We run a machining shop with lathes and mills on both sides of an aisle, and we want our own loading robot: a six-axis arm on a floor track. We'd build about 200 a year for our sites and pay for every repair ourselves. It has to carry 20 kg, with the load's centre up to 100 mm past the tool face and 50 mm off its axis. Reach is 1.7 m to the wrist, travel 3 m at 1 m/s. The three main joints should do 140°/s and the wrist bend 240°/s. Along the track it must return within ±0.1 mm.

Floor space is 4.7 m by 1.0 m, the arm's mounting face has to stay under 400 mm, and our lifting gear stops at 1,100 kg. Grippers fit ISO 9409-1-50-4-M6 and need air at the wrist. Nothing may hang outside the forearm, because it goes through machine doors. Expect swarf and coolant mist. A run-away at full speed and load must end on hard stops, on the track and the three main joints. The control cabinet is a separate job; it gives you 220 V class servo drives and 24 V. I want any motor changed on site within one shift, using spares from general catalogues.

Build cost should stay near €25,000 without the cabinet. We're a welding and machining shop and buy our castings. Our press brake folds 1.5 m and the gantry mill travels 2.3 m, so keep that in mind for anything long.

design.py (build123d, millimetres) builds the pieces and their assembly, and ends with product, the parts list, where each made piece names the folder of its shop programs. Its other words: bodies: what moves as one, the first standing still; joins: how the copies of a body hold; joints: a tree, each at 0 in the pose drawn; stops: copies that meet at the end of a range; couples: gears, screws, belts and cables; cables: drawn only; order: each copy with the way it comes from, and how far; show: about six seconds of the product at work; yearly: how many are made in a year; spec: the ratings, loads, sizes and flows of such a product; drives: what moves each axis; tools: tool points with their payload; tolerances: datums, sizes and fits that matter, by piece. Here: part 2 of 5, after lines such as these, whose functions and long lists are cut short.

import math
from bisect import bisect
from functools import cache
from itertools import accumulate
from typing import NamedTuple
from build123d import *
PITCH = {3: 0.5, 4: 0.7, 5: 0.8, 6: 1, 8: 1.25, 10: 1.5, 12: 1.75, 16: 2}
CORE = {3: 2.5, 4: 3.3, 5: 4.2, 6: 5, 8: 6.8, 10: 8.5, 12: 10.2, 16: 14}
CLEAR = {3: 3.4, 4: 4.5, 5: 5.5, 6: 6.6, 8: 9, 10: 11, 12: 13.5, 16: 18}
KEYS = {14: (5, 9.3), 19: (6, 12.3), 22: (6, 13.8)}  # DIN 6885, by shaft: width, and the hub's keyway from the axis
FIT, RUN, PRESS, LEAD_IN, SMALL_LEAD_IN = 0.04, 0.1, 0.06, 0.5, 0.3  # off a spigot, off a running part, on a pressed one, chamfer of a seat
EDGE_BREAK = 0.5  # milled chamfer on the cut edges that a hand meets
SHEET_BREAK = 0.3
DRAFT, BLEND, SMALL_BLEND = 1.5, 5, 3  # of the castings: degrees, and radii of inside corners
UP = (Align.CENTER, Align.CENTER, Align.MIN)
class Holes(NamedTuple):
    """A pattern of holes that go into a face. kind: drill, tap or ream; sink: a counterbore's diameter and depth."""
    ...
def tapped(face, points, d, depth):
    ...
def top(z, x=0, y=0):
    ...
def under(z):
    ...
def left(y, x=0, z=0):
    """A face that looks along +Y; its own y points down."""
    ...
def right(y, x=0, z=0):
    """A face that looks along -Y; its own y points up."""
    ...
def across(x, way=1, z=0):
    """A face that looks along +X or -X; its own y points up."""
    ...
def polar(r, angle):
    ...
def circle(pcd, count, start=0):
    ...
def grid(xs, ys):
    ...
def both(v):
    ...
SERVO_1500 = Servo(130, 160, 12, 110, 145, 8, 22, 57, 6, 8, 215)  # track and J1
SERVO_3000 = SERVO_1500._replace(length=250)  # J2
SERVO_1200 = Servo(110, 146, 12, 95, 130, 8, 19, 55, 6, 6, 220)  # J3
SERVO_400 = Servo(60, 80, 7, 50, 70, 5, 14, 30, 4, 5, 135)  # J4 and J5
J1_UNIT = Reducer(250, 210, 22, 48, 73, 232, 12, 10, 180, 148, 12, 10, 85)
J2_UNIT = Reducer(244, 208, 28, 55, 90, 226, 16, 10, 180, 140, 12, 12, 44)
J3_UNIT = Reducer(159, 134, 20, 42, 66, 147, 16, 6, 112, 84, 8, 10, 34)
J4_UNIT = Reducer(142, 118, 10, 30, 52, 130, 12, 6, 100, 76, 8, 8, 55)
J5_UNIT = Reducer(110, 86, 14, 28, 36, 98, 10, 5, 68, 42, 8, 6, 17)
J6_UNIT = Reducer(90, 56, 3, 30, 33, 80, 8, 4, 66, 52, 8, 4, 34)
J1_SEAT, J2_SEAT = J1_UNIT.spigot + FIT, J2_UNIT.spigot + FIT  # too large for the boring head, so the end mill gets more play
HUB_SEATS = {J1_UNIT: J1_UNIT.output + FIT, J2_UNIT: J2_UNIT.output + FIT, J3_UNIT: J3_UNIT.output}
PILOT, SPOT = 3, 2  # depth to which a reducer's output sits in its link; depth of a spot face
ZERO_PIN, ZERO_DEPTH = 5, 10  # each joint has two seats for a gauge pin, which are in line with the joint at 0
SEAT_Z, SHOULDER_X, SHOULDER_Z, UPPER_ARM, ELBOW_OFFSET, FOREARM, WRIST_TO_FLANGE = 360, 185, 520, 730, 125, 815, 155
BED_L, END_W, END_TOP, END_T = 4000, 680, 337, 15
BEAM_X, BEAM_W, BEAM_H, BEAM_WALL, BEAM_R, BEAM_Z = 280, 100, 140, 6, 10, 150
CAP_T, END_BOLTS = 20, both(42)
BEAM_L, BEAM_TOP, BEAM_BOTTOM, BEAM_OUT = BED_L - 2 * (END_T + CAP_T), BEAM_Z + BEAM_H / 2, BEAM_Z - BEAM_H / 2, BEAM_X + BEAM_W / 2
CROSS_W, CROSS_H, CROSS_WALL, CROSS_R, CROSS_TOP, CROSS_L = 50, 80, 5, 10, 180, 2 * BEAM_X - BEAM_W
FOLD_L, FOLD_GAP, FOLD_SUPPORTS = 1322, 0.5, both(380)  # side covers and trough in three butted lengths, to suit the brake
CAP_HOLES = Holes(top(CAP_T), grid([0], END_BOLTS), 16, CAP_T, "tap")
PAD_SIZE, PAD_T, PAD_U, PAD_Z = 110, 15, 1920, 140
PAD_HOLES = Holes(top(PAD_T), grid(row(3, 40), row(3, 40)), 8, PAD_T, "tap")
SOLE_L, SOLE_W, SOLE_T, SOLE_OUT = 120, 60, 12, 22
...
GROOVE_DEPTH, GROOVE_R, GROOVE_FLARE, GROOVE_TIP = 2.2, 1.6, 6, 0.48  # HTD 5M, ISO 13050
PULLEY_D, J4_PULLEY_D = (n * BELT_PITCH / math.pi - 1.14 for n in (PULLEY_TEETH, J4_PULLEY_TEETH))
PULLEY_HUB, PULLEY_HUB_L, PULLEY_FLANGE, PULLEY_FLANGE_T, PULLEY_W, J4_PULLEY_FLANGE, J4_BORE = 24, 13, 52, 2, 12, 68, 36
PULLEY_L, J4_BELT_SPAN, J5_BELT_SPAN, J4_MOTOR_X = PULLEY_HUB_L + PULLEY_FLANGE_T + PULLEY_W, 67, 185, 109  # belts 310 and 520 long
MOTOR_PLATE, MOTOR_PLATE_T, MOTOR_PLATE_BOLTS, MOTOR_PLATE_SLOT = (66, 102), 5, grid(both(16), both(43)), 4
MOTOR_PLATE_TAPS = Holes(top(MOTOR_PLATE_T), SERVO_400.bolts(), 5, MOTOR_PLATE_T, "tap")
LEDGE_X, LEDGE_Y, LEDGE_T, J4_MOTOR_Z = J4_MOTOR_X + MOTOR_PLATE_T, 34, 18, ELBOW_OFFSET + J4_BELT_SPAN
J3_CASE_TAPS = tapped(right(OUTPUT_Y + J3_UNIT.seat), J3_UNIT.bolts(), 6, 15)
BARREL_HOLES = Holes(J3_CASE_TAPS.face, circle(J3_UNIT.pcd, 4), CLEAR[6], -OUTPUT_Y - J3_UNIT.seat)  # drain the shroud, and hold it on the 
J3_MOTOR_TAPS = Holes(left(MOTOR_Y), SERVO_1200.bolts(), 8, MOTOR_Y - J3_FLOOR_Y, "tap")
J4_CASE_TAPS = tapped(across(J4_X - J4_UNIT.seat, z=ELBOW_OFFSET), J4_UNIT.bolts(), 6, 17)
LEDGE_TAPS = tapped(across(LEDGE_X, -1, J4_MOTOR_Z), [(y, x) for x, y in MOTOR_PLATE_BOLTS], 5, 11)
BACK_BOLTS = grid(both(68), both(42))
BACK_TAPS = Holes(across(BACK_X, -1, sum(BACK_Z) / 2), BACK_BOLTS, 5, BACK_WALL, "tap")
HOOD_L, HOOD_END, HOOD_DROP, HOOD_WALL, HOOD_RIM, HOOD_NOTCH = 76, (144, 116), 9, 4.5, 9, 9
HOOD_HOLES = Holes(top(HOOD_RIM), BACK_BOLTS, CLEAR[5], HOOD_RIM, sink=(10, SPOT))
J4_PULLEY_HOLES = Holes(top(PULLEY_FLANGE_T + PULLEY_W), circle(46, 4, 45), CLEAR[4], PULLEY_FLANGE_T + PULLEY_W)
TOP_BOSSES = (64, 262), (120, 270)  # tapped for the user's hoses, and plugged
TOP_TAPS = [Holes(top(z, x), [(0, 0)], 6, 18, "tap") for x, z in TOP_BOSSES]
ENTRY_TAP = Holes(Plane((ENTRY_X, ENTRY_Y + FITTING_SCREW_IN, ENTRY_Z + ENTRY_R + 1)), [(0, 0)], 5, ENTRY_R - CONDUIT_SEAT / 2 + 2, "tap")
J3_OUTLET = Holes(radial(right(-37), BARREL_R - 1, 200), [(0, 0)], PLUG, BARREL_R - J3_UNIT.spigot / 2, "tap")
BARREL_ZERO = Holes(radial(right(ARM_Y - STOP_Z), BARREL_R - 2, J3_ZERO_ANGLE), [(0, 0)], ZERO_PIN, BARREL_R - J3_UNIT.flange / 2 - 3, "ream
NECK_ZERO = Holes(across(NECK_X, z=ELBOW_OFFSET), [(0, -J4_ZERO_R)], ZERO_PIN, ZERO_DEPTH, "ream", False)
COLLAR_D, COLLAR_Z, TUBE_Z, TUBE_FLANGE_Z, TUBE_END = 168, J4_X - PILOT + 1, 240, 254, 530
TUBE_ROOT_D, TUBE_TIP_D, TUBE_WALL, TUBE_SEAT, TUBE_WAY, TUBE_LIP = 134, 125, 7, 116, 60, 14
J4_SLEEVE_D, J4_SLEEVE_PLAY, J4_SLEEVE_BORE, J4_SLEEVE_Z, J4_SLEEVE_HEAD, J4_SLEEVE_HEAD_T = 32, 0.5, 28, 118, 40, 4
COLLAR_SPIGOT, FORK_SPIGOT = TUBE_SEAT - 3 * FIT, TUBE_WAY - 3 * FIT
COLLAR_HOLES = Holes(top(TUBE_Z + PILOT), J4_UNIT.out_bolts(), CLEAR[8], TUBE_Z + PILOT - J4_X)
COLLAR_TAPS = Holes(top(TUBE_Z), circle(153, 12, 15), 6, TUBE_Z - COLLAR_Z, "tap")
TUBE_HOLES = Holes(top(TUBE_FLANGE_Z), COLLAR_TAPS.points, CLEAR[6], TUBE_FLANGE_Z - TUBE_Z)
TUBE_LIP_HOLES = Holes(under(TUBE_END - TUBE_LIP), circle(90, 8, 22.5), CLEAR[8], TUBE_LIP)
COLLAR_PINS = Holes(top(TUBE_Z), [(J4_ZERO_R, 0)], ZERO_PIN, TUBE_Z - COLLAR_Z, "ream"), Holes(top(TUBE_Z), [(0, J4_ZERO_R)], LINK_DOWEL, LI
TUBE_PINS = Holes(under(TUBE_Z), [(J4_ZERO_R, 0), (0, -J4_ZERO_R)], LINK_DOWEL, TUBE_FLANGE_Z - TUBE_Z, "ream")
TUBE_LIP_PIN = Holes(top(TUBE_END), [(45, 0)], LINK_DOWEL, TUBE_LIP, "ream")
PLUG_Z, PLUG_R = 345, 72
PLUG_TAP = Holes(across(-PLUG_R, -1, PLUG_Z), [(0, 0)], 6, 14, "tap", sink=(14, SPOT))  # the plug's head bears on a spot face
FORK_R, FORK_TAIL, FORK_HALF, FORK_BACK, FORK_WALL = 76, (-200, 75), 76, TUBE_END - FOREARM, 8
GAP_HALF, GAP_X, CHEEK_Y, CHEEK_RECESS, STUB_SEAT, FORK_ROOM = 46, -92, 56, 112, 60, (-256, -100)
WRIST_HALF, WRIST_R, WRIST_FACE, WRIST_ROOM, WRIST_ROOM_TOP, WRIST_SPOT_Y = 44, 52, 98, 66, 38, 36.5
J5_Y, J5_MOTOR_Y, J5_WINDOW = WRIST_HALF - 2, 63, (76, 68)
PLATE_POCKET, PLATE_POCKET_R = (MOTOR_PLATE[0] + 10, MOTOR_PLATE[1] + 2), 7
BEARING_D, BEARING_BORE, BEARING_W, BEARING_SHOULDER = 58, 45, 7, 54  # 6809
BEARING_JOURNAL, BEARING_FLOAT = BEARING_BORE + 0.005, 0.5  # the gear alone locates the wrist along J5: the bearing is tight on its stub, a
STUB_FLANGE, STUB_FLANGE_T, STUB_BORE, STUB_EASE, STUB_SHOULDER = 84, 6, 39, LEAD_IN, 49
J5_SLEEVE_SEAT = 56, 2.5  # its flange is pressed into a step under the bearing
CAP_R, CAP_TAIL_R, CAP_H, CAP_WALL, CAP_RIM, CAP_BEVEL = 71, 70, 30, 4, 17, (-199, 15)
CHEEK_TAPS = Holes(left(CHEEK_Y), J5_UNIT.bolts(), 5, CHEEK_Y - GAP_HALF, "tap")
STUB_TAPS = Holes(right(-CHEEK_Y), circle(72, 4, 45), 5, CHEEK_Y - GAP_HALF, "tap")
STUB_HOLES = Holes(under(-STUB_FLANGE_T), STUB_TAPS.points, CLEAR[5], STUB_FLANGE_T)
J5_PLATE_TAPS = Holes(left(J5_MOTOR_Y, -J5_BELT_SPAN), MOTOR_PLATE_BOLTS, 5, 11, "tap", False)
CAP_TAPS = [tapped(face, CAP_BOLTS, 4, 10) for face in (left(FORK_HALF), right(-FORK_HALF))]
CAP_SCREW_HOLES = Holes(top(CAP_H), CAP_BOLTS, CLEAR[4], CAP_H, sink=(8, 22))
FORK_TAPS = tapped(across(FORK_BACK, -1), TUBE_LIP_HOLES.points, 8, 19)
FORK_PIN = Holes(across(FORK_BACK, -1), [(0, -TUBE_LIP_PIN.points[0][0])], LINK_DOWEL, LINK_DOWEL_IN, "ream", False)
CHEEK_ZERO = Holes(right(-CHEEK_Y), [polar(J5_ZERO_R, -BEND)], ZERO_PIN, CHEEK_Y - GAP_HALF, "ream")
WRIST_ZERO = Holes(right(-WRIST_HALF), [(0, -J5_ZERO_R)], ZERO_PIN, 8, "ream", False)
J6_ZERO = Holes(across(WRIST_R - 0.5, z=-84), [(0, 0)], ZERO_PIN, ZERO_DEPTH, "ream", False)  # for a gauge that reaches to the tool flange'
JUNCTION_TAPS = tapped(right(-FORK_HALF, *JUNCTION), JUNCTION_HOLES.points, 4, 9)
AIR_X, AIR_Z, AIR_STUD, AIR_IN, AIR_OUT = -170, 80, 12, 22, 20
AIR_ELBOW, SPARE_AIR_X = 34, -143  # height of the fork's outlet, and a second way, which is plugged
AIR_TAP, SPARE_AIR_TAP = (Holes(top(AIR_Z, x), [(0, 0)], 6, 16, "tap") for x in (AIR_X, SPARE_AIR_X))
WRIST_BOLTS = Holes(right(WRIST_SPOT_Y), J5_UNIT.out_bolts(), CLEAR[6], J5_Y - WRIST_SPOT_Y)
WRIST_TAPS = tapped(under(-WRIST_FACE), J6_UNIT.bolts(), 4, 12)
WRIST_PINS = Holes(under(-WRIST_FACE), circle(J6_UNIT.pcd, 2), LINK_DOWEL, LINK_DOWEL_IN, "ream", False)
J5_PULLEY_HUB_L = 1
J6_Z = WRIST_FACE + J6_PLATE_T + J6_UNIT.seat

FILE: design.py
# Tool flange: holes, recess and step to ISO 9409-1-50-4-M6
FLANGE_D, FLANGE_T, FLANGE_RECESS, FLANGE_RECESS_DEPTH, FLANGE_PILOT = 76, WRIST_TO_FLANGE - J6_Z, 31.5, 6, 2
FLANGE_STEP, FLANGE_STEP_L = 63, 6
FLANGE_RING, FLANGE_GROOVE = (37, 2), (41.4, 35.8, 1.5)  # an O-ring inside the screws closes the J6 gear's grease room
FLANGE_TAPS = tapped(top(FLANGE_T), circle(50, 4, 45), 6, 10)
FLANGE_PIN = Holes(top(FLANGE_T), [(25, 0)], 6, 8, "ream", False)
FLANGE_HOLES = Holes(top(FLANGE_T), J6_UNIT.out_bolts(), CLEAR[4], FLANGE_T, sink=(7.5, 6))


# ---- Features that many pieces share


def drill(*sets):
    for holes in sets:
        with Locations(*holes.mouths()):
            Hole(holes.d / 2, holes.depth)
            if holes.kind == "tap" and not holes.through:
                Hole(CORE[holes.d] / 2, holes.depth + 3 * PITCH[holes.d])
            if holes.sink:
                Hole(holes.sink[0] / 2, holes.sink[1])


def rod(face, d, length, mode=Mode.ADD):
    """A cylinder that stands on a face."""
    with Locations(face.location):
        Cylinder(d / 2, length, align=UP, mode=mode)


def boss(face, d, length, mode=Mode.ADD, draft=DRAFT):
    """A cast boss that stands on a face and narrows with the draft."""
    with Locations(face.location):
        Cone(d / 2, d / 2 - length * math.tan(math.radians(draft)), length, align=UP, mode=mode)


def bore(face, d, depth, lead_in=LEAD_IN):
    """A seat that goes into a face, with its lead-in."""
    with Locations(face.location):
        if lead_in:
            Cone(d / 2, d / 2 + lead_in, lead_in, align=(Align.CENTER, Align.CENTER, Align.MAX), mode=Mode.SUBTRACT)
        Cylinder(d / 2, depth, align=(Align.CENTER, Align.CENTER, Align.MAX), mode=Mode.SUBTRACT)


def block(x, y, z, mode=Mode.ADD):
    """A box between two values on each axis."""
    with Locations((sum(x) / 2, sum(y) / 2, sum(z) / 2)):
        Box(abs(x[1] - x[0]), abs(y[1] - y[0]), abs(z[1] - z[0]), mode=mode)


def keyway(shaft, z0, z1):
    width, to = KEYS[shaft]
    block((0, to), both(width / 2), (z0, z1), Mode.SUBTRACT)


def half_section(*points):
    """The sketch of a turned piece, from (diameter, z) corners."""
    with BuildSketch(Plane.XZ) as sketch:
        Polygon(*[(d / 2, z) for d, z in points], align=None)
    return sketch.sketch


def outline(face, points, radius=0):
    with BuildSketch(face) as sketch:
        Polygon(*points, align=None)
        if radius:
            fillet(sketch.vertices(), radius)
    return sketch.sketch.faces()[0] if sketch.sketch.faces()[0].normal_at().dot(face.z_dir) > 0 else -sketch.sketch.faces()[0]


def oblong(face, w, h, radius, x=0, y=0):
    with BuildSketch(face) as sketch:
        with Locations((x, y)):
            RectangleRounded(w, h, radius)
    return sketch.sketch


def pear(face, first, second):
    """Two circles on the X axis, each (x, radius), and their tangents."""
    (xa, ra), (xb, rb) = sorted((first, second))
    lean = math.degrees(math.acos((ra - rb) / (xb - xa)))
    a, b = Vector(xa, 0) + Vector(polar(ra, lean)), Vector(xb, 0) + Vector(polar(rb, lean))
    with BuildSketch(face) as sketch:
        with BuildLine():
            ThreePointArc((b.X, -b.Y), (xb + rb, 0), b)
            Line(b, a)
            ThreePointArc(a, (xa - ra, 0), (a.X, -a.Y))
            Line((a.X, -a.Y), (b.X, -b.Y))
        make_face()
    return sketch.sketch


def folded(section, thickness):
    """The section of bent sheet across X, with an inner radius of one thickness."""
    with BuildSketch(Plane.YZ) as sketch:
        with BuildLine():
            FilletPolyline(*section, radius=1.5 * thickness)
        trace(line_width=thickness)
    return sketch.sketch


def involute(teeth, helix=0):
    """The outline of a gear, with a tooth on +X."""
    m = MODULE / math.cos(math.radians(helix))
    angle = math.atan(math.tan(math.radians(PRESSURE_ANGLE)) / math.cos(math.radians(helix)))
    r = m * teeth / 2
    base, tip, root = r * math.cos(angle), r + MODULE, r - 1.25 * MODULE
    inv = lambda a: math.tan(a) - a
    half = lambda q: math.degrees((math.pi * m / 2 - BACKLASH) / (2 * r) + inv(angle) - inv(math.acos(min(base / q, 1))))
    radii = [root, *(max(base, root) + (tip - max(base, root)) * k / 4 for k in range(1, 5))]
    edges = []
    for k in range(teeth):
        mid, step = 360 * k / teeth, 360 / teeth
        rise, fall = [Vector(polar(q, mid - half(q))) for q in radii], [Vector(polar(q, mid + half(q))) for q in reversed(radii)]
        edges += [Edge.make_spline(rise), Edge.make_three_point_arc(rise[-1], polar(tip, mid), fall[0]), Edge.make_spline(fall),
                  Edge.make_three_point_arc(fall[-1], polar(root, mid + step / 2), polar(root, mid + step - half(root)))]
    return Face(Wire(edges))


def section(x, y0, y1, z0, z1, n, mid):
    """The outline of a sculpted body across X: y0 to y1 wide at the parting mid, z0 to z1 high."""
    y, half, edges = (y0 + y1) / 2, (y1 - y0) / 2, []
    for high in (z1 - mid, z0 - mid):
        lean = math.tan(math.radians(2 * DRAFT)) * abs(high) * min(n - 2, 1)
        turns = [k * math.pi / 400 for k in range(401)]
        rise = [abs(math.sin(t)) ** (2 / n) if 0 < k < 400 else 0 for k, t in enumerate(turns)]
        fine = [Vector(x, y + (half - lean * r) * math.copysign(abs(math.cos(t)) ** (2 / n), math.cos(t)), mid + high * r) for t, r in zip(turns, rise)]
        run = [0, *accumulate((b - a).length for a, b in zip(fine, fine[1:]))]
        spots = [(bisect(run, s := run[-1] * k / 12) - 1, s) for k in range(1, 12)]
        points = [fine[0], *(fine[i] + (fine[i + 1] - fine[i]) * ((s - run[i]) / (run[i + 1] - run[i])) for i, s in spots), fine[-1]]
        ways = [Vector(0, -lean, way * high).normalized() * (run[-1] / 12) for way in (1, -1)]
        edges.append(Edge.make_spline(points, ways, parameters=list(range(13)), scale=False))
    return Wire(edges)


def sculpted(rows, at, wall=0, count=14):
    """A smooth solid through rows of section sizes, along the X of the plane at; with wall, the room inside it."""
    slope = lambda k, i: (rows[min(k + 1, len(rows) - 1)][i] - rows[max(k - 1, 0)][i]) / (rows[min(k + 1, len(rows) - 1)][0] - rows[max(k - 1, 0)][0])
    rows = [(r[0], *(r[i] + wall * math.hypot(1, slope(k, i)) * (1 if i % 2 else -1) for i in range(1, 5)), *r[5:]) for k, r in enumerate(rows)]
    rates = [[(v - u) / (b[0] - a[0]) for u, v in zip(a, b)] for a, b in zip(rows, rows[1:])]
    slopes = [rates[0], *([2 * p * q / (p + q) if p * q > 0 else 0 for p, q in zip(a, b)] for a, b in zip(rates, rates[1:])), rates[-1]]
    wires = []
    for i in range(count):
        x = rows[0][0] + (rows[-1][0] - rows[0][0]) * i / (count - 1)
        k = min(bisect([r[0] for r in rows], x), len(rows) - 1) - 1
        h = rows[k + 1][0] - rows[k][0]
        t = (x - rows[k][0]) / h
        wires.append(at * section(*((1 + 2 * t) * (1 - t) ** 2 * a + t * (1 - t) ** 2 * h * p + t * t * (3 - 2 * t) * b + t * t * (t - 1) * h * q for a, b, p, q in zip(rows[k], rows[k + 1], slopes[k], slopes[k + 1]))))
    return Solid.make_loft(wires)


# ---- The track's made pieces. A flat_ function gives the outline that the laser cuts.


def box_tube(w, h, wall, radius):
    with BuildSketch(Plane.YZ) as tube:
        RectangleRounded(w, h, radius)
        RectangleRounded(w - 2 * wall, h - 2 * wall, radius - wall, mode=Mode.SUBTRACT)
    return tube.sketch


def plate(flat, thickness, *holes, edge=0):
    """edge: the chamfer round the outline of both faces."""
    with BuildPart() as part:
        extrude(flat, thickness)
        if edge:
            chamfer([e for face in part.faces().filter_by(Plane.XY) for e in face.outer_wire().edges()], edge)
        drill(*holes)
    return part.part


def profile(sketch, length, *holes, edge=0):
    """edge: the chamfer round both ends of a folded sheet, and along its two free edges."""
    with BuildPart() as part:
        extrude(sketch, length / 2, both=True)
        if edge:
            cut_faces = part.faces().filter_by(GeomType.PLANE).sort_by(SortBy.AREA)[:4]
            chamfer([e for e in cut_faces.edges() if sum(e in face.edges() for face in cut_faces) == 1], edge)
        drill(*holes)
    return part.part


def make_beam():
    return profile(box_tube(BEAM_W, BEAM_H, BEAM_WALL, BEAM_R), BEAM_L, BEAM_SIDE_TAPS, BEAM_SHELF_TAPS, BED_EARTH_TAP, *BEAM_WAYS)


def make_cross_member():
    return profile(box_tube(CROSS_W, CROSS_H, CROSS_WALL, CROSS_R), CROSS_L, CROSS_TAPS)


def strip(width, span, *holes):
    with BuildPart() as bar:
        block(span, (-STRIP_OUT, width - STRIP_OUT), (0, STRIP_T))
        block(both(RAIL_L), (-STRIP_OUT, 0), (STRIP_SEAT + RAIL_SHOULDER, STRIP_T), Mode.SUBTRACT)  # top of the rail's shoulder
        block(both(RAIL_L), (-RAIL_W / 2, SEAT_IN), (STRIP_SEAT, STRIP_T), Mode.SUBTRACT)  # the rail's seat, and the way of its blocks
        block(both(RAIL_L), (SEAT_IN, RAIL_X), (STRIP_LAND, STRIP_T), Mode.SUBTRACT)  # the way of the reducer, on the wide strip
        block(both(RAIL_L), (RAIL_X - RACK_BACK, RAIL_X), (0, RACK_SEAT), Mode.SUBTRACT)  # the rack's seat and shoulder, on the wide strip
        drill(*(group.between(*span) for group in (STRIP_TAPS, *holes)))
    return bar.part


def make_rail_strip():
    return strip(RAIL_STRIP_W, LONG_STRIP)


def make_short_rail_strip():
    return strip(RAIL_STRIP_W, SHORT_STRIP)


def make_rack_strip():
    return strip(RACK_STRIP_W, LONG_STRIP, RACK_TAPS, STRIP_PIN_HOLES)


def make_short_rack_strip():
    return strip(RACK_STRIP_W, SHORT_STRIP, RACK_TAPS, STRIP_PIN_HOLES)


def flat_beam_cap():
    return oblong(Plane.XY, BEAM_W, BEAM_H, BEAM_R)


def make_beam_cap():
    return plate(flat_beam_cap(), CAP_T, CAP_HOLES)


def flat_splice_pad():
    return oblong(Plane.XY, PAD_SIZE, PAD_SIZE, 2)


def make_splice_pad():
    return plate(flat_splice_pad(), PAD_T, PAD_HOLES)


def flat_sole():
    return oblong(Plane.XY, SOLE_L, SOLE_W, 4, 0, SOLE_W / 2 - SOLE_OUT)


def make_sole():
    return plate(flat_sole(), SOLE_T)


def flat_foot():
    with BuildSketch() as flat:
        Rectangle(FOOT_L, FOOT_W, align=(Align.CENTER, Align.MAX))
        fillet(flat.vertices().group_by(Axis.Y)[0], 4)
    return flat.sketch


def make_foot():
    return plate(flat_foot(), FOOT_T, FOOT_HOLES, JACK_HOLE)


def flat_gusset():
    return outline(Plane.XY, [(0, 0), (GUSSET_W, 0), (GUSSET_W, GUSSET_TIP), (GUSSET_TIP, GUSSET_H), (0, GUSSET_H)])


def make_gusset():
    return plate(flat_gusset(), GUSSET_T)


def flat_floor_plate():
    return oblong(Plane.XY, FLOOR_L, FLOOR_W, 10, 0, -FLOOR_IN - FLOOR_W / 2)


def make_floor_plate():
    return plate(flat_floor_plate(), FLOOR_T, FLOOR_TAPS, ANCHOR_HOLES)


def flat_end_plate(notch=NOTCH_Z, notch_r=END_R):
    half = [(END_W / 2, BEAM_BOTTOM), (END_W / 2, END_TOP), (NOTCH_W / 2, END_TOP), (NOTCH_W / 2, notch)]
    with BuildSketch() as flat:
        Polygon(*half, *((-x, y) for x, y in reversed(half)), align=None)
        fillet([v for v in flat.vertices() if abs(v.Y - notch) > 1], END_R)
        fillet([v for v in flat.vertices() if abs(v.Y - notch) < 1], notch_r)
    return flat.sketch


def make_end_plate():
    return plate(flat_end_plate(), END_T, END_HOLES, END_TAPS, edge=EDGE_BREAK)


def make_far_end_plate():
    return plate(flat_end_plate(FAR_NOTCH_Z, FAR_NOTCH_R), END_T, END_HOLES, END_TAPS, edge=EDGE_BREAK)


def make_tail_trough():
    with BuildPart() as trough:
        extrude(folded(TAIL_SECTION, TAIL_T), TAIL_L / 2, both=True)
        fillet(trough.edges().filter_by(Axis.Y).group_by(Axis.Z)[-1].group_by(Axis.X)[-1], TAIL_R)
    return trough.part


def make_side_cover():
    return profile(folded(COVER_SECTION, SHEET), FOLD_L, COVER_HOLES, edge=SHEET_BREAK)


def make_trough():
    return profile(folded(TROUGH_SECTION, SHEET), FOLD_L, TROUGH_HOLES, edge=SHEET_BREAK)


def make_inlet_trough():
    return profile(folded(TROUGH_SECTION, SHEET), FOLD_L, TROUGH_HOLES, ANCHOR_SCREWS, INLET_HOLES, TROUGH_WAY, TROUGH_EARTH_HOLE, edge=SHEET_BREAK)


def flat_floor_sheet(trim=0):
    return oblong(Plane.XY, SHEET_L, DECK_W - trim, 3, 0, trim / 2)


def make_floor_sheet():
    return plate(flat_floor_sheet(), SHEET, DECK_HOLES, edge=SHEET_BREAK)


def make_rack_floor_sheet():
    return plate(flat_floor_sheet(DECK_TRIM), SHEET, DECK_HOLES, edge=SHEET_BREAK)


def make_riser():
    web = RISER_IN - RISER_WEB / 2
    with BuildPart() as riser:
        block(both(RISER_L / 2), both(BLOCK_W / 2), (0, RISER_FOOT))
        block(both(RISER_L / 2), (web, web + RISER_WEB), (0, RISER_H))  # the web rises inside the cover's edge
        block(both(RISER_L / 2), (-BLOCK_W / 2, web), (0, STRIKER_H))
        extrude(oblong(top(RISER_FOOT), RISER_L - 2 * STRIKER_T, BLOCK_W, STRIKER_R, 0, web - BLOCK_W / 2), STRIKER_H, mode=Mode.SUBTRACT)
        drill(RISER_HOLES, RISER_TAPS, FLAG_TAPS)
    return riser.part


def flat_carriage_plate():
    with BuildSketch() as flat:
        with Locations((0, (PLATE_FRONT + PLATE_REAR) / 2)):
            RectangleRounded(PLATE_W, PLATE_REAR - PLATE_FRONT, 6)
        with Locations((DRIVE_X, DRIVE_Y)):
            Circle(PLANET_D / 2 + DRIVE_SLOT, mode=Mode.SUBTRACT)
    return flat.sketch


def make_carriage_plate():
    return plate(flat_carriage_plate(), PLATE_T, PLATE_HOLES, PLATE_PINS, PLATE_WAYS, EARTH_TAP, FELT_TAP, EDGE_TAP, HANGER_TAPS, *PLATE_TAPS, edge=EDGE_BREAK)


def slotted(blank, hole, bolts, screw, slot):
    with BuildSketch() as flat:
        add(blank)
        Circle(hole / 2, mode=Mode.SUBTRACT)
        with Locations(*bolts):
            SlotCenterToCenter(slot, CLEAR[screw], mode=Mode.SUBTRACT)
    return flat.sketch


def flat_drive_plate():
    corners = [DRIVE_FRONT, DRIVE_BACK, *((x, -y) for x, y in (DRIVE_BACK, DRIVE_FRONT))]
    return slotted(outline(Plane.XY, corners, 6), PLANET_D + 0.4, DRIVE_BOLTS, 10, DRIVE_SLOT)  # the slots let the mesh be set


def make_drive_plate():
    return plate(flat_drive_plate(), DRIVE_PLATE_T, DRIVE_PLATE_TAPS, PULL_TAPS)


def make_adjuster_block():
    with BuildPart() as bar:
        block(both(ADJUSTER_W / 2), both(ADJUSTER_L / 2), (0, ADJUSTER_W))
        drill(ADJUSTER_HOLES, PULL_HOLES, PUSH_TAP)
    return bar.part


def flat_ring(d, hole):
    with BuildSketch() as flat:
        Circle(d / 2)
        Circle(hole / 2, mode=Mode.SUBTRACT)
    return flat.sketch


def make_pinion_washer():
    return plate(flat_ring(WASHER_D, CLEAR[8]), WASHER_T)


def make_chain_bracket():
    return profile(folded(BRACKET_SECTION, BRACKET_T), BRACKET_W, BRACKET_HOLES, BRACKET_TOP_HOLES)


def make_pump_stand():
    return profile(folded(STAND_SECTION, BRACKET_T), BRACKET_W, STAND_HOLES, PUMP_HOLES)


def make_switch_bracket():
    return profile(folded(SHELF_SECTION, SHELF_T), SHELF_L, SHELF_HOLES, SHELF_TAPS)


def make_switch_flag():
    return profile(folded(FLAG_SECTION, BRACKET_T), RISER_L, FLAG_HOLES)


def make_brush_bracket():
    return profile(folded(HANGER_SECTION, BRACKET_T), HANGER_W, HANGER_HOLES, BRUSH_HOLES)


# ---- The arm's castings: for each its skin, the room that its core leaves, and the machined piece


def lug(face, radius, angle, length):
    """A rib along a barrel, from the parting outward."""
    extrude(oblong(face, LUG_L, LUG_W, 5, radius - 14).rotate(Axis(face.origin, face.z_dir), angle), length, taper=DRAFT)


@cache
def base_skin():
    quarter = BASE_EAR[1:-1]
    half = [BASE_EAR[0], *quarter, BASE_EAR[-1], *((x, -y) for x, y in reversed(quarter)), (0, -BASE_EAR[0][1])]
    with BuildPart() as skin:
        with BuildSketch(top(BASE_PAD)):
            Circle(BASE_R + 0.5)
            with Locations((0, RIB_NOSE - RIB_R - 5)):
                Circle(RIB_NOSE)  # rib, and stop of J1
            fillet([v for v in vertices() if v.Y < -1 and abs(v.Y - RIB_NOSE + RIB_R + 5) > 1], RIB_BLEND)
        extrude(amount=BASE_H - BASE_PAD, taper=1.1)
        with BuildPart() as box:  # for the connectors
            extrude(oblong(top(BASE_PAD), BOX_W + 6, 200, 10, 0, BOX_Y + 16 - 100), BOX_H - BASE_PAD, taper=1.1)
            fillet(box.faces().sort_by(Axis.Z)[-1].edges(), 6)
        fillet(skin.edges(Select.NEW).filter_by_position(Axis.Z, BASE_FOOT, BASE_H), BLEND)
        extrude(outline(top(BASE_PAD), [*half, *((-x, y) for x, y in reversed(half[1:-1]))], 34), BASE_FOOT - BASE_PAD, taper=2 * DRAFT)
        fillet(skin.edges(Select.NEW).filter_by_position(Axis.Z, BASE_FOOT - 1, BASE_FOOT + 1), SMALL_BLEND)
        for x, y in BASE_BOLTS:
            boss(under(BASE_PAD).shift_origin((x, y, BASE_PAD)), BASE_PAD_D, BASE_PAD, draft=10)
    return skin.part


@cache
def base_room():
    inside = BASE_R - BASE_WALL
    with BuildPart() as room:
        revolve(half_section((0, 0), (2 * inside, 0), (2 * inside - 5, J1_Z - DECK_WEB - 8), (2 * inside - 21, J1_Z - DECK_WEB), (DECK_BOSS + 24, J1_Z - DECK_WEB), (DECK_BOSS, DECK_UNDER), (0, DECK_UNDER)), Axis.Z)
        revolve(half_section((0, J1_Z + PILOT), (DECK_BOSS, J1_Z + PILOT), (DECK_BOSS + 10, J1_Z), (2 * inside - 21, J1_Z), (2 * inside - 5, J1_Z + 8), (2 * inside - 9, BASE_H), (0, BASE_H)), Axis.Z)
        rod(top(J1_Z, *J1_ZERO[0]), 3 * ZERO_PIN, BASE_H - J1_Z, Mode.SUBTRACT)  # boss of the gauge pin
        extrude(oblong(left(100, z=BOX_Z - 22), BOX_WINDOW[0], 92, 12), 100)  # way from the box to the sleeve
        extrude(oblong(left(BASE_R + 2, z=BOX_Z), BOX_W - 2 * BASE_WALL - 6, BOX_H - 30, 12), BOX_Y - BASE_R - 18)
        extrude(oblong(left(BOX_Y - 20, z=BOX_Z), *BOX_WINDOW, 12), 40)
    return room.part

def make_base():
    with BuildPart() as base:
        add(base_skin())
        add(base_room(), mode=Mode.SUBTRACT)
        block(both(BOX_W), (BOX_Y, BOX_Y + 30), (-1, BOX_H + 1), Mode.SUBTRACT)
        block(both(ANVIL_CLEAR), (-ANVIL_BACK, -2 * RIB_R), (ANVIL_Z[1], BASE_H), Mode.SUBTRACT)
        for side in both(1):
            extrude(oblong(top(ANVIL_Z[0]), ANVIL_CLEAR, ANVIL_CLEAR, ANVIL_R, side * (ANVIL_W + ANVIL_CLEAR) / 2, -ANVIL_BACK - ANVIL_CLEAR / 2), BASE_H, mode=Mode.SUBTRACT)
        bore(top(J1_Z + PILOT), HUB_SEATS[J1_UNIT], PILOT)
        bore(under(DECK_UNDER), SLEEVE_D, J1_Z - DECK_UNDER)
        drill(BASE_HOLES, EYE_TAPS, BASE_PIN_HOLES, DECK_BOLTS, SLEEVE_TAPS, HARNESS_TAP, DECK_GREASE_TAP, BASE_ZERO, PANEL_TAPS)
    return base.part


UPRIGHT = Plane((0, 0, 0), x_dir=(0, 0, 1), z_dir=(0, 1, 0))


@cache
def motor_cup():
    """The wall round the J1 motor, whose rim rises toward the shoulder."""
    x, y = J1_MOTOR
    with BuildPart() as cup:
        with BuildSketch(top(DISC_Z + 6)):
            with BuildLine():
                Polyline((x - CUP_R, y + 3), (x - CUP_R - 3, 0), (x + CUP_R + 3, 0), (x + CUP_R, y + 3))
                ThreePointArc((x + CUP_R, y + 3), (x, y + CUP_R), (x - CUP_R, y + 3))
            make_face()
        extrude(amount=300, dir=(0, 0, 1))
        split(bisect_by=Plane((x, 0, CUP_Z - 14), z_dir=(-math.tan(math.radians(CUP_SLOPE)), 0.1, 1)), keep=Keep.BOTTOM)
    return cup.part


def stop_pad(side, angle):
    """The outline of a pad of J2 at the parting, from where its draft leans back to the damper's tip."""
    face, tip = right(0, SHOULDER_X, SHOULDER_Z), DAMPER_L - DAMPER_BACK + (ARM_Y - HORNS[0].buffer_z) * math.tan(math.radians(DRAFT))
    return outline(face, [(u, side * (tip + v)) for u, v in J2_PAD], 5).rotate(Axis(face.origin, face.z_dir), angle)


@cache
def turret_skin():
    with BuildPart() as skin:
        revolve(half_section((0, HUB_Z), (2 * HUB_R, HUB_Z), (2 * HUB_R, DISC_Z - 14), *DISC_SECTION), Axis.Z)
        with BuildPart():  # houses the J1 pinion
            extrude(pear(Plane((*J1_MOTOR, HUB_Z + 10), x_dir=(0, -1, 0)), (0, LOBE_D / 2 + 10), (60, LOBE_D / 2 + 14)), DISC_Z - HUB_Z - 8)
            split(bisect_by=Plane((*J1_MOTOR, LOBE_Z - 12), z_dir=(0, -math.tan(math.radians(2 * DRAFT)), 1)))
        add(sculpted(NECK, UPRIGHT))
        add(motor_cup())
        fillet(skin.edges(Select.NEW), CUP_BLEND)
        boss(right(0, SHOULDER_X, SHOULDER_Z), 2 * RING_R, -SHROUD_Y)
        boss(left(0, SHOULDER_X, SHOULDER_Z), 2 * RING_R, RING_LEFT)
        extrude(oblong(right(-60, SPOUT_X, SPOUT_Z), 2 * SPOUT_R + 6, 2 * SPOUT_R + 6, SPOUT_R + 2.9), -SPOUT_Y - 60, taper=DRAFT)
        fillet(skin.edges(Select.NEW), BLEND)
        extrude(oblong(left(DISC_R - 18, J1_MOTOR[0], TYPE_PLATE_Z), *TYPE_PLATE, 5), 18, taper=2 * DRAFT)
        for face in (right, left):  # lug of the J1 stop
            extrude(oblong(face(0, STOP_LUG[0] / 2 - J1_STOP_R - STOP_D, STOP_LUG_Z + STOP_LUG[2] / 2), STOP_LUG[0], STOP_LUG[2], 6), STOP_LUG[1] / 2, taper=DRAFT)
        for angle in RING_LUGS:
            lug(right(0, SHOULDER_X, SHOULDER_Z), RING_LUG_R, angle, RING_LUG_L)
        extrude(outline(right(0), NECK_RIB, 6), -NECK_RIB_Y, taper=2 * DRAFT)
        fillet(skin.edges(Select.NEW), BLEND)
        for side, angle in J2_PADS:
            extrude(stop_pad(side, angle), -SHROUD_Y, taper=DRAFT)
        extrude(oblong(right(-60, SPOUT_X, SPOUT_Z - 42), 2 * SPOUT_R - 16, 56, 4), -SPOUT_Y - 83, taper=DRAFT)
        boss(left(OUTLET_Y - 14, OUTLET_X, OUTLET_Z), GROMMET_D + 18, 14)
    return skin.part


@cache
def turret_room():
    with BuildPart() as room:
        add(sculpted(NECK, UPRIGHT, TURRET_WALL))
        block((-300, 400), both(300), (0, J1_MOTOR_Z), Mode.SUBTRACT)
        rod(left(-200, SHOULDER_X, SHOULDER_Z), 2 * RING_R - 2, 400, Mode.SUBTRACT)
        rod(top(J1_MOTOR_Z, *J1_MOTOR), 2 * WELL_R, 260)
        rod(right(-40, SPOUT_X, SPOUT_Z), CONDUIT_D + 2, -SPOUT_Y - 40)
    return room.part


@cache
def ring_recess():
    with BuildPart() as recess:
        boss(right(RING_LEFT, SHOULDER_X, SHOULDER_Z), 2 * (RING_R - RING_WALL), RING_LEFT, draft=2)
        fillet(recess.edges().filter_by(GeomType.CIRCLE).sort_by(Axis.Y)[0], 8)
    return recess.part


def make_turret():
    shoulder = lambda face, y: face(y, SHOULDER_X, SHOULDER_Z)
    with BuildPart() as turret:
        add(turret_skin())
        add([turret_room(), ring_recess()], mode=Mode.SUBTRACT)
        bore(under(HUB_Z), J1_SEAT, GEAR_ROOF - HUB_Z)
        bore(under(GEAR_ROOF), SEAL_D, SEAL_W)
        bore(under(GEAR_ROOF), SLEEVE_WAY, J1_MOTOR_Z - GEAR_ROOF, 0)
        bore(top(J1_MOTOR_Z, *J1_MOTOR), SERVO_1500.spigot, 6)
        bore(top(J1_MOTOR_Z, *J1_MOTOR), LOBE_D, J1_MOTOR_Z - LOBE_Z, 0)
        bore(shoulder(right, SHROUD_Y), J2_UNIT.flange + 4, OUTPUT_Y + J2_UNIT.seat - SHROUD_Y, 0)
        bore(shoulder(right, OUTPUT_Y + J2_UNIT.seat), J2_SEAT, J2_FLOOR_Y - OUTPUT_Y - J2_UNIT.seat)
        bore(shoulder(left, 0), SERVO_3000.corner + MOTOR_SEAT, -MOTOR_Y, 0)
        bore(shoulder(left, MOTOR_Y), SERVO_3000.spigot, MOTOR_Y - J2_FLOOR_Y)
        bore(right(SPOUT_Y, SPOUT_X, SPOUT_Z), CONDUIT_SEAT, 20)
        bore(left(OUTLET_Y, OUTLET_X, OUTLET_Z), GROMMET_D, 26, 0)
        drill(HUB_TAPS, DISC_TAPS, RING_HOLES, STOP_SOCKET, STOP_SPOT, J1_MOTOR_TAPS, J2_CASE_TAPS, J2_MOTOR_TAPS, J1_OUTLET, J2_OUTLET, SPOUT_TAP, DISC_ZERO, RING_ZERO)
    return turret.part


def arm_outline(z, inset=0):
    with BuildSketch(top(z)) as sketch:
        Circle(ARM_ROOT_R - inset)
        with Locations((UPPER_ARM, 0)):
            Circle(ARM_TIP_R - inset)
        Polygon((0, inset - ARM_ROOT_HALF), (UPPER_ARM, inset - ARM_TIP_HALF), (UPPER_ARM, ARM_TIP_HALF - inset), (0, ARM_ROOT_HALF - inset), align=None)
        fillet([v for v in sketch.vertices() if abs(v.Y) > 1], ARM_BLEND + inset)
    return sketch.sketch


def horn_outline(z, horn):
    """A stop horn as it is cast, seen from the reducer."""
    lean = math.radians(horn.spread)
    half = [(horn.middle + v, ((horn.middle + v) * math.sin(lean) - horn.back + HORN_STOCK) / math.cos(lean)) for v in both(horn.depth / 2)]
    return -outline(top(z, horn.x).rotated((0, 0, horn.angle)), [*half, *((u, -v) for u, v in reversed(half))], SMALL_BLEND)


@cache
def arm_skin():
    with BuildPart() as skin:
        extrude(arm_outline(ARM_PARTING), ARM_FACE - ARM_PARTING, taper=2 * DRAFT)
        extrude(-arm_outline(ARM_PARTING).faces()[0], ARM_PARTING - ARM_BACK, taper=2 * DRAFT)
        fillet(skin.faces().sort_by(Axis.Z)[-1].edges(), ARM_EDGE)
        fillet(skin.faces().sort_by(Axis.Z)[0].edges(), 10)
        extrude(outline(top(ARM_FACE), [(PANEL_X[0], -58), (PANEL_X[1], -50), (PANEL_X[1], 50), (PANEL_X[0], 58)], 14), PANEL_RISE, taper=60)
        with Locations((sum(PANEL_X) / 2 + 15, 0, ARM_FACE + PANEL_RISE + 86.5)):  # the long hollow of the panel
            add(Solid.make_sphere(90).transform_geometry(Matrix([[6.5, 0, 0, 0], [0, 1, 0, 0], [0, 0, 1, 0], [0, 0, 0, 1]])), mode=Mode.SUBTRACT)
        for x, unit in ((0, J2_UNIT), (UPPER_ARM, J3_UNIT)):
            boss(under(ARM_BACK + 2).shift_origin((x, 0, ARM_BACK + 2)), unit.spigot + 6, ARM_BACK + 2, draft=10)
        for horn in HORNS:
            extrude(horn_outline(ARM_BACK + 2, horn), ARM_BACK + 2 + horn.height, taper=DRAFT)
        fillet([edge for edge in skin.edges().filter_by_position(Axis.Z, ARM_BACK - RUN, ARM_BACK + RUN) if (edge.center() - Vector(J2_STOP_R, 0, ARM_BACK)).length < 70 and edge.center().X > RING_R - 5], SMALL_BLEND)
    return skin.part


@cache
def arm_room():
    with BuildPart() as room:
        extrude(arm_outline(ARM_BACK + ARM_WALL, ARM_WALL + 2), ARM_FACE - ARM_BACK - 2 * ARM_WALL)
        fillet(room.faces().sort_by(Axis.Z)[-1].edges(), ARM_EDGE - ARM_WALL + 2)
        fillet(room.faces().sort_by(Axis.Z)[0].edges(), 5)
        for (x, r), _ in ARM_WINDOWS:
            boss(top(ARM_BACK, x), 2 * r + 24, ARM_FLANGE - ARM_BACK, Mode.SUBTRACT, 30)
        extrude(oblong(top(ARM_BACK), 110, 2 * ARM_ROOT_R, 20, J2_STOP_R - 10), ARM_FLANGE - ARM_BACK - 2, taper=30, mode=Mode.SUBTRACT)  # backs J2's horn from wall to wall
        extrude(oblong(top(ARM_BACK), 80, 200, 20, J3_HORN.X, -ARM_TIP_HALF), ARM_FLANGE - ARM_BACK - 2, taper=30, mode=Mode.SUBTRACT)  # backs J3's horn from the nearer wall
        for window in ARM_WINDOWS:
            extrude(pear(top(ARM_FACE - ARM_WALL - 4), *window), ARM_WALL + 4)
    return room.part


def make_upper_arm():
    with BuildPart() as arm:
        add(arm_skin())
        add(arm_room(), mode=Mode.SUBTRACT)
        for x, unit in ((0, J2_UNIT), (UPPER_ARM, J3_UNIT)):
            bore(under(0).shift_origin((x, 0, 0)), HUB_SEATS[unit], PILOT)
        for horn in HORNS:
            with Locations(*(flank(horn, side).location for side in both(1))):
                Box(2 * (horn.height + horn.buffer_z), 2 * horn.depth, 2 * HORN_STOCK, align=UP, mode=Mode.SUBTRACT)
        drill(*ARM_BOLTS, GREASE_TAPS, ARM_CLAMP_HOLES, ARM_EARTH_TAP, *BUMPER_TAPS, *ARM_ZEROS)
    return arm.part


ALONG = Plane((0, 0, 0), x_dir=(1, 0, 0), z_dir=(0, -1, 0))


@cache
def elbow_skin():
    w, h, lean = BACK_W / 2, (BACK_Z[1] - BACK_Z[0]) / 2, math.tan(math.radians(DRAFT))
    with BuildPart() as skin:
        add(sculpted(HOUSING, ALONG))
        boss(right(-60, ENTRY_X, ENTRY_Z), 2 * ENTRY_R + 2, -ENTRY_Y - 60)
        fillet(skin.edges(Select.NEW), SMALL_BLEND)
        boss(left(60, GROMMET_X, GROMMET_Z), GROMMET_D + 18, GROMMET_Y - 60)
        fillet(skin.edges(Select.NEW), SMALL_BLEND)
        for side in both(1):
            split(bisect_by=Plane((HOUSING[0][0] + 0.2, 0, 0), z_dir=(1, side * lean, 0)))
        with BuildPart() as web:
            extrude(outline(right(0), [(44, -76), (186, 50), (150, 130), (BACK_X + 4, 130)], 18), 74, taper=3 * DRAFT)
            fillet(web.faces().sort_by(Axis.Y)[0].edges(), 12)
        boss(right(0), 2 * BARREL_R, -SHROUD_Y)
        rod(across(160, z=ELBOW_OFFSET), NECK_D, NECK_X - 160)
        with BuildSketch(across(BACK_X, z=sum(BACK_Z) / 2)):  # seat of the rear cover
            Polygon((w, h), (0, h + w * lean), (-w, h), (-w, -h), (0, -h - w * lean), (w, -h), align=None)
            fillet([v for v in vertices() if abs(v.X) > 1], BACK_R)
        extrude(amount=BACK_WALL - 1)
        for angle in BARREL_LUGS:
            lug(right(0), J3_STOP_R, angle, -SHROUD_Y)
        for x, z in TOP_BOSSES:
            rod(top(z - 14, x), 22, 14)
    return skin.part


@cache
def elbow_room():
    with BuildPart() as room:
        add(sculpted(HOUSING, ALONG, HOUSING_WALL))
        extrude(outline(right(-HOUSING_WALL), [(78, -26), (150, 38), (138, 100), (60, 100)], 10), 56)  # hollows the web
        block((0, BACK_X + BACK_WALL), both(200), (0, 300), Mode.SUBTRACT)
        block((168, 300), both(200), (0, 300), Mode.SUBTRACT)
        rod(right(6), 2 * BARREL_R - 2, 130, Mode.SUBTRACT)
        for side in both(1):  # ledges for the J4 motor's plate
            block((LEDGE_X, LEDGE_X + LEDGE_T), (side * LEDGE_Y, side * 100), (J4_MOTOR_Z - 28, 300), Mode.SUBTRACT)
        extrude(oblong(across(BACK_X, z=(BACK_WINDOW[1] + BACK_WINDOW[2]) / 2), BACK_WINDOW[0], BACK_WINDOW[2] - BACK_WINDOW[1], 10), BACK_WALL + 3)
        rod(across(160, z=ELBOW_OFFSET), J4_UNIT.spigot - 6, NECK_X - 160)
        rod(right(-60, ENTRY_X, ENTRY_Z), CONDUIT_D - 2, -ENTRY_Y - 60)
    return room.part


def make_elbow_housing():
    with BuildPart() as elbow:
        add(elbow_skin())
        add(elbow_room(), mode=Mode.SUBTRACT)
        bore(right(SHROUD_Y), J3_UNIT.flange + 4, OUTPUT_Y + J3_UNIT.seat - SHROUD_Y, 0)
        bore(right(OUTPUT_Y + J3_UNIT.seat), J3_UNIT.spigot, J3_FLOOR_Y - OUTPUT_Y - J3_UNIT.seat)
        bore(left(0), SERVO_1200.corner + MOTOR_SEAT, -MOTOR_Y, 0)
        bore(left(MOTOR_Y), SERVO_1200.spigot, MOTOR_Y - J3_FLOOR_Y)
        bore(across(NECK_X, z=ELBOW_OFFSET), J4_UNIT.flange + 4, NECK_X - J4_X + J4_UNIT.seat, 0)
        bore(across(J4_X - J4_UNIT.seat, z=ELBOW_OFFSET), J4_UNIT.spigot, 36)
        bore(right(ENTRY_Y, ENTRY_X, ENTRY_Z), CONDUIT_SEAT, 20)
        bore(left(GROMMET_Y, GROMMET_X, GROMMET_Z), GROMMET_D, 34, 0)
        drill(J3_CASE_TAPS, BARREL_HOLES, J3_MOTOR_TAPS, J4_CASE_TAPS, LEDGE_TAPS, BACK_TAPS, *TOP_TAPS, ENTRY_TAP, J3_OUTLET, BARREL_ZERO, NECK_ZERO)
    return elbow.part


@cache
def hood_body(inset):
    with BuildPart() as body:
        loft([oblong(Plane.XY, BACK_W - 2 * inset, BACK_Z[1] - BACK_Z[0] - 2 * inset, BACK_R - inset + 2),
              oblong(top(HOOD_L - inset), *(v - 2 * inset for v in HOOD_END), BACK_R - inset + 2, 0, -HOOD_DROP)], ruled=True)
        fillet(body.faces().sort_by(Axis.Z)[-1].edges(), 14 - inset)
        for x, y in BACK_BOLTS:  # notches for the screws
            notch = oblong(top(0 if inset else HOOD_RIM), 40 + 2 * inset, 2 * (HOOD_NOTCH + inset), HOOD_NOTCH + inset - 0.1, x + math.copysign(20 - HOOD_NOTCH, x), y)
            extrude(notch, HOOD_L, taper=-DRAFT, mode=Mode.SUBTRACT)
    return body.part


def make_rear_cover():
    with BuildPart() as cover:
        add(hood_body(0))
        add(hood_body(HOOD_WALL), mode=Mode.SUBTRACT)
        drill(HOOD_HOLES)
    return cover.part


def tube_skin(stock=0):
    """With stock, the flange as it is cast."""
    with BuildPart() as skin:
        revolve(half_section((0, TUBE_Z), (COLLAR_D + 2 * stock, TUBE_Z), (COLLAR_D + 2 * stock, TUBE_FLANGE_Z + stock), (TUBE_ROOT_D + 6, TUBE_FLANGE_Z + 1.5 * stock), (TUBE_ROOT_D + 6, TUBE_FLANGE_Z + 10),
                             (TUBE_ROOT_D, TUBE_FLANGE_Z + 30), (TUBE_TIP_D, TUBE_END), (0, TUBE_END)), Axis.Z)
        boss(across(8 - TUBE_ROOT_D / 2, -1, PLUG_Z), 24, PLUG_R - TUBE_ROOT_D / 2 + 8, draft=10)
    return skin.part


def tube_room(stock=0):
    root, tip, seat, way = TUBE_ROOT_D - 2 * TUBE_WALL, TUBE_TIP_D - 2 * TUBE_WALL, TUBE_SEAT - 2 * stock, TUBE_WAY - 2 * stock
    with BuildPart() as room:
        revolve(half_section((0, TUBE_Z), (seat, TUBE_Z), (seat, TUBE_Z + 8), (TUBE_SEAT, TUBE_Z + 9), (root, TUBE_Z + 12), (root, TUBE_FLANGE_Z + 30), (tip, TUBE_END - TUBE_LIP - 6), (tip - 4, TUBE_END - TUBE_LIP),
                             (way, TUBE_END - TUBE_LIP), (way, TUBE_END), (0, TUBE_END)), Axis.Z)
    return room.part


def make_forearm_tube():
    with BuildPart() as tube:
        add(tube_skin())
        add(tube_room(), mode=Mode.SUBTRACT)
        bore(under(TUBE_Z), TUBE_SEAT, 8)
        bore(top(TUBE_END), TUBE_WAY, TUBE_LIP)
        drill(TUBE_HOLES, TUBE_LIP_HOLES, TUBE_PINS, TUBE_LIP_PIN, PLUG_TAP)
    return tube.part


@cache
def fork_skin():
    with BuildPart() as skin:
        for face in (left(0), right(0)):
            extrude(pear(face, (0, FORK_R), FORK_TAIL), FORK_HALF, taper=2 * DRAFT)
        with Locations(across(FORK_BACK).location):
            Cylinder(TUBE_TIP_D / 2, 16, align=UP)
        with Locations(across(FORK_BACK + 16).location):
            Cone(TUBE_TIP_D / 2, FORK_TAIL[1] - 1, 64, align=UP)
        rod(across(FORK_BACK - PILOT), FORK_SPIGOT, PILOT)
        for x in (AIR_X, SPARE_AIR_X):
            rod(top(AIR_Z - 12, x), 20, 12)
    return skin.part


@cache
def fork_room():
    middle, length = sum(FORK_ROOM) / 2, FORK_ROOM[1] - FORK_ROOM[0]
    with BuildPart() as room:
        extrude(oblong(left(-FORK_HALF + 14), length, 2 * (FORK_TAIL[1] - FORK_WALL) - 2, 48, middle), FORK_HALF - 14 + J5_MOTOR_Y - 17)
        extrude(oblong(left(0), *J5_WINDOW, 10, -J5_BELT_SPAN), FORK_HALF)
        extrude(oblong(right(0), length - 30, 84, 30, middle + 5), FORK_HALF)
        rod(across(FORK_BACK - PILOT), TUBE_WAY - 14, 60)
    return room.part


@cache
def fork_gap():
    with BuildPart() as gap:
        extrude(oblong(top(-FORK_R - 20), 2 * FORK_R - GAP_X, 2 * GAP_HALF, 10, FORK_R + GAP_X / 2), 2 * FORK_R + 40)
    return gap.part


def make_wrist_fork():
    with BuildPart() as fork:
        add(fork_skin())
        chamfer([e for k in (0, -1) for e in fork.faces().sort_by(Axis.Y)[k].edges()], EDGE_BREAK)  # round the covers' seats
        add([fork_room(), fork_gap()], mode=Mode.SUBTRACT)
        for face, side, seat in ((left, 1, J5_UNIT.spigot), (right, -1, STUB_SEAT)):
            bore(face(side * FORK_HALF), CHEEK_RECESS, FORK_HALF - CHEEK_Y, 0)
            bore(face(side * CHEEK_Y), seat, CHEEK_Y - GAP_HALF)
        extrude(oblong(left(J5_MOTOR_Y), *PLATE_POCKET, PLATE_POCKET_R, -J5_BELT_SPAN), FORK_HALF, mode=Mode.SUBTRACT)
        drill(CHEEK_TAPS, STUB_TAPS, J5_PLATE_TAPS, *CAP_TAPS, FORK_TAPS, FORK_PIN, CHEEK_ZERO, JUNCTION_TAPS, AIR_TAP, SPARE_AIR_TAP)
    return fork.part


@cache
def cover_body(rim=0, wall=0):
    """The wrist cover's outside, or the room within its rim and wall."""
    x, angle = CAP_BEVEL
    with BuildPart() as body:
        extrude(pear(Plane.XY, (0, CAP_R - rim), (FORK_TAIL[0], CAP_TAIL_R - rim)), CAP_H - wall, taper=2 * DRAFT)
        split(bisect_by=Plane((x, 0, CAP_H - wall), z_dir=(-math.tan(math.radians(angle)), 0, 1)), keep=Keep.BOTTOM)
        fillet([e for e in body.edges() if e.bounding_box().min.Z > 5 and not (e.geom_type == GeomType.LINE and abs(e.center().Y) < 1)], 5)
    return body.part


def make_wrist_cover():
    with BuildPart() as cover:
        add(cover_body())
        add(cover_body(CAP_RIM, CAP_WALL), mode=Mode.SUBTRACT)
        drill(CAP_SCREW_HOLES)
    return cover.part


@cache
def wrist_skin():
    with BuildPart() as skin:
        for face, down in ((right(0), Align.MAX), (left(0), Align.MIN)):
            with BuildSketch(face):
                Circle(WRIST_R + 1)
                Rectangle(2 * WRIST_R + 2, WRIST_FACE + 10, align=(Align.CENTER, down))
            extrude(amount=WRIST_HALF, taper=DRAFT)
        revolve(half_section((0, -WRIST_FACE), (2 * WRIST_R - 1, -WRIST_FACE), (2 * WRIST_R - 1, -70), (2 * WRIST_R + 16, -30), (2 * WRIST_R + 16, 24), (2 * WRIST_R - 20, WRIST_R + 3), (0, WRIST_R + 3)), Axis.Z, mode=Mode.INTERSECT)
    return skin.part


@cache
def wrist_room():
    with BuildPart() as room:
        extrude(oblong(top(-WRIST_FACE), WRIST_ROOM, WRIST_ROOM, 11), WRIST_FACE + WRIST_ROOM_TOP)
        fillet(room.faces().sort_by(Axis.Z)[-1].edges(), 10)
    return room.part


def make_wrist_housing():
    with BuildPart() as wrist:
        add(wrist_skin())
        add(wrist_room(), mode=Mode.SUBTRACT)
        bore(left(WRIST_HALF), J5_UNIT.output, WRIST_HALF - J5_Y)
        bore(right(-WRIST_HALF), BEARING_D, BEARING_W + BEARING_FLOAT)
        bore(right(BEARING_W - WRIST_HALF), *J5_SLEEVE_SEAT, 0)
        bore(right(-WRIST_HALF), BEARING_SHOULDER, WRIST_HALF + WRIST_SPOT_Y, 0)
        drill(WRIST_BOLTS, WRIST_TAPS, WRIST_PINS, WRIST_ZERO, J6_ZERO)
    return wrist.part




def flat_connector_plate():
    with BuildSketch() as flat:
        RectangleRounded(PANEL_W, PANEL_H, 6)
        with Locations(*grid(SOCKETS, [0])):
            RectangleRounded(*SOCKET_CUT, 2, mode=Mode.SUBTRACT)
        with Locations(HATCH):
            RectangleRounded(*HATCH_OPENING, 3, mode=Mode.SUBTRACT)
    return flat.sketch


def make_connector_plate():
    return plate(flat_connector_plate(), PANEL_T, PANEL_HOLES, SOCKET_TAPS, HATCH_TAPS, PANEL_AIR_HOLE, PANEL_GREASE_HOLE, PANEL_LEAD_HOLE)


def flat_battery_hatch():
    return oblong(Plane.XY, *HATCH_SIZE, 6)


def make_battery_hatch():
    return plate(flat_battery_hatch(), SHEET, HATCH_HOLES, HATCH_BOARD_HOLES)


def make_battery_board():
    with BuildSketch() as flat:
        Rectangle(BOARD_W, BOARD_H)
    return plate(flat.sketch, BOARD_T, BOARD_HOLES, CELL_HOLES)

def make_j1_sleeve():
    d = SLEEVE_D - FIT
    with BuildPart() as sleeve:
        revolve(half_section((SLEEVE_BORE + 4, -SLEEVE_FLANGE_T), (SLEEVE_FLANGE, -SLEEVE_FLANGE_T), (SLEEVE_FLANGE, 0), (d, 0), (d, SLEEVE_L - 2), (d - 1.5, SLEEVE_L),
                             (SLEEVE_BORE + 2, SLEEVE_L), (SLEEVE_BORE, SLEEVE_L - 1), (SLEEVE_BORE, 2 - SLEEVE_FLANGE_T)), Axis.Z)
        tube(SLEEVE_FLANGE, *SLEEVE_GROOVE, Mode.SUBTRACT)
        drill(SLEEVE_HOLES)
    return sleeve.part


def make_stop_pin():
    with BuildPart() as pin:
        rod(top(-STOP_H), STOP_D - RUN, STOP_H + STOP_SEAT)
        chamfer(pin.faces().sort_by(Axis.Z)[-1].edges(), 1)
        rod(under(STOP_COLLAR - STOP_H), STOP_SLEEVE - 3, STOP_COLLAR)  # carries the sleeve
        drill(STOP_TAP)
    return pin.part


def make_j1_gear():
    with BuildPart() as gear:
        extrude(involute(J1_GEAR_TEETH), J1_GEAR_W, dir=(0, 0, 1))
        bore(top(J1_GEAR_W), J1_GEAR_BORE, J1_GEAR_W)
        bore(under(0), J1_UNIT.bore, PILOT)
        drill(J1_GEAR_HOLES)
    return gear.part


def make_j1_pinion():
    with BuildPart() as pinion:
        extrude(involute(J1_PINION_TEETH), J1_PINION_W, dir=(0, 0, 1))
        rod(Plane.XY, J1_PINION_HUB, J1_PINION_L)
        bore(top(J1_PINION_L), SERVO_1500.shaft, J1_PINION_L)
        keyway(SERVO_1500.shaft, 0, J1_PINION_L)
    return pinion.part


@cache
def belt_teeth(d, teeth):
    """The outline of a pulley, with a groove on +X."""
    middle = Vector(d / 2 - GROOVE_DEPTH + GROOVE_R, 0)
    foot = middle + Vector(polar(GROOVE_R, 90 + GROOVE_FLARE))
    mouth = foot + Vector(polar(GROOVE_DEPTH, GROOVE_FLARE))
    with BuildSketch() as groove:
        with BuildLine():
            ThreePointArc(foot, (d / 2 - GROOVE_DEPTH, 0), (foot.X, -foot.Y))
            Polyline((foot.X, -foot.Y), (mouth.X, -mouth.Y), mouth, foot)
        make_face()
    with BuildSketch() as rim:
        Circle(d / 2)
        with PolarLocations(0, teeth):
            add(groove.sketch, mode=Mode.SUBTRACT)
        fillet([v for v in rim.vertices() if math.hypot(v.X, v.Y) > d / 2 - 0.01], GROOVE_TIP)
    return rim.sketch


def pulley(hub, hub_l):
    teeth_z = hub_l + PULLEY_FLANGE_T
    with BuildPart() as wheel:
        rod(Plane.XY, hub, hub_l)
        rod(top(hub_l), PULLEY_FLANGE, PULLEY_FLANGE_T)
        extrude(Pos(0, 0, teeth_z) * belt_teeth(PULLEY_D, PULLEY_TEETH), PULLEY_W)
        bore(under(0), SERVO_400.shaft, teeth_z + PULLEY_W)
        keyway(SERVO_400.shaft, 0, teeth_z + PULLEY_W)
    return wheel.part


def make_pulley():
    return pulley(PULLEY_HUB, PULLEY_HUB_L)


def make_j5_input_pulley():
    return pulley(PULLEY_FLANGE, J5_PULLEY_HUB_L)  # no hub, which leaves room for the gear's input bearing


def make_pulley_washer():
    return plate(flat_ring(PULLEY_FLANGE, CLEAR[5]), PULLEY_FLANGE_T)


def make_j4_pulley():
    with BuildPart() as wheel:
        rod(top(-PULLEY_FLANGE_T), J4_PULLEY_FLANGE, 2 * PULLEY_FLANGE_T)
        extrude(Pos(0, 0, PULLEY_FLANGE_T) * belt_teeth(J4_PULLEY_D, J4_PULLEY_TEETH), PULLEY_W)
        bore(under(-PULLEY_FLANGE_T), J4_UNIT.bore, PULLEY_FLANGE_T)
        bore(under(0), J4_BORE, PULLEY_FLANGE_T + PULLEY_W, 0)
        drill(J4_PULLEY_HOLES)
    return wheel.part


def flat_motor_plate():
    return slotted(oblong(Plane.XY, *MOTOR_PLATE, 6), SERVO_400.spigot + 0.4, MOTOR_PLATE_BOLTS, 5, MOTOR_PLATE_SLOT)  # the slots tension the belt


def make_motor_plate():
    return plate(flat_motor_plate(), MOTOR_PLATE_T, MOTOR_PLATE_TAPS)


def make_j4_collar():
    with BuildPart() as collar:
        rod(top(COLLAR_Z), COLLAR_D, TUBE_Z - COLLAR_Z)
        rod(top(TUBE_Z), COLLAR_SPIGOT, PILOT)
        chamfer(collar.faces().sort_by(Axis.Z)[-1].edges(), LEAD_IN)
        bore(under(COLLAR_Z), J4_UNIT.output, J4_X - COLLAR_Z)
        bore(top(TUBE_Z + PILOT), J4_SLEEVE_D, TUBE_Z + PILOT - J4_X)
        drill(COLLAR_HOLES, COLLAR_TAPS, *COLLAR_PINS)
    return collar.part


def make_j4_sleeve():
    head, slim, tight = TUBE_Z + PILOT, J4_SLEEVE_D - J4_SLEEVE_PLAY, J4_SLEEVE_D + PRESS
    end = head + J4_SLEEVE_HEAD_T
    with BuildPart() as sleeve:
        revolve(half_section((J4_SLEEVE_BORE, J4_SLEEVE_Z), (slim, J4_SLEEVE_Z), (slim, J4_X - 2), (tight, J4_X), (tight, head), (J4_SLEEVE_HEAD, head),
                             (J4_SLEEVE_HEAD, end), (J4_SLEEVE_BORE + 4, end), (J4_SLEEVE_BORE, end - 2)), Axis.Z)
    return sleeve.part


def make_j5_stub():
    cheek, journal = CHEEK_Y - GAP_HALF, CHEEK_Y - WRIST_HALF
    with BuildPart() as stub:
        rod(top(-STUB_FLANGE_T), STUB_FLANGE, STUB_FLANGE_T)
        rod(Plane.XY, STUB_SEAT - FIT, cheek)
        chamfer(stub.faces().sort_by(Axis.Z)[-1].edges(), LEAD_IN)
        rod(top(cheek), STUB_SHOULDER, journal - cheek)
        rod(top(journal), BEARING_JOURNAL, BEARING_W)
        chamfer(stub.faces().sort_by(Axis.Z)[-1].edges(), LEAD_IN)
        for mouth in (under(-STUB_FLANGE_T), top(journal + BEARING_W)):
            bore(mouth, STUB_BORE, STUB_FLANGE_T + journal, STUB_EASE)
        drill(STUB_HOLES)
    return stub.part
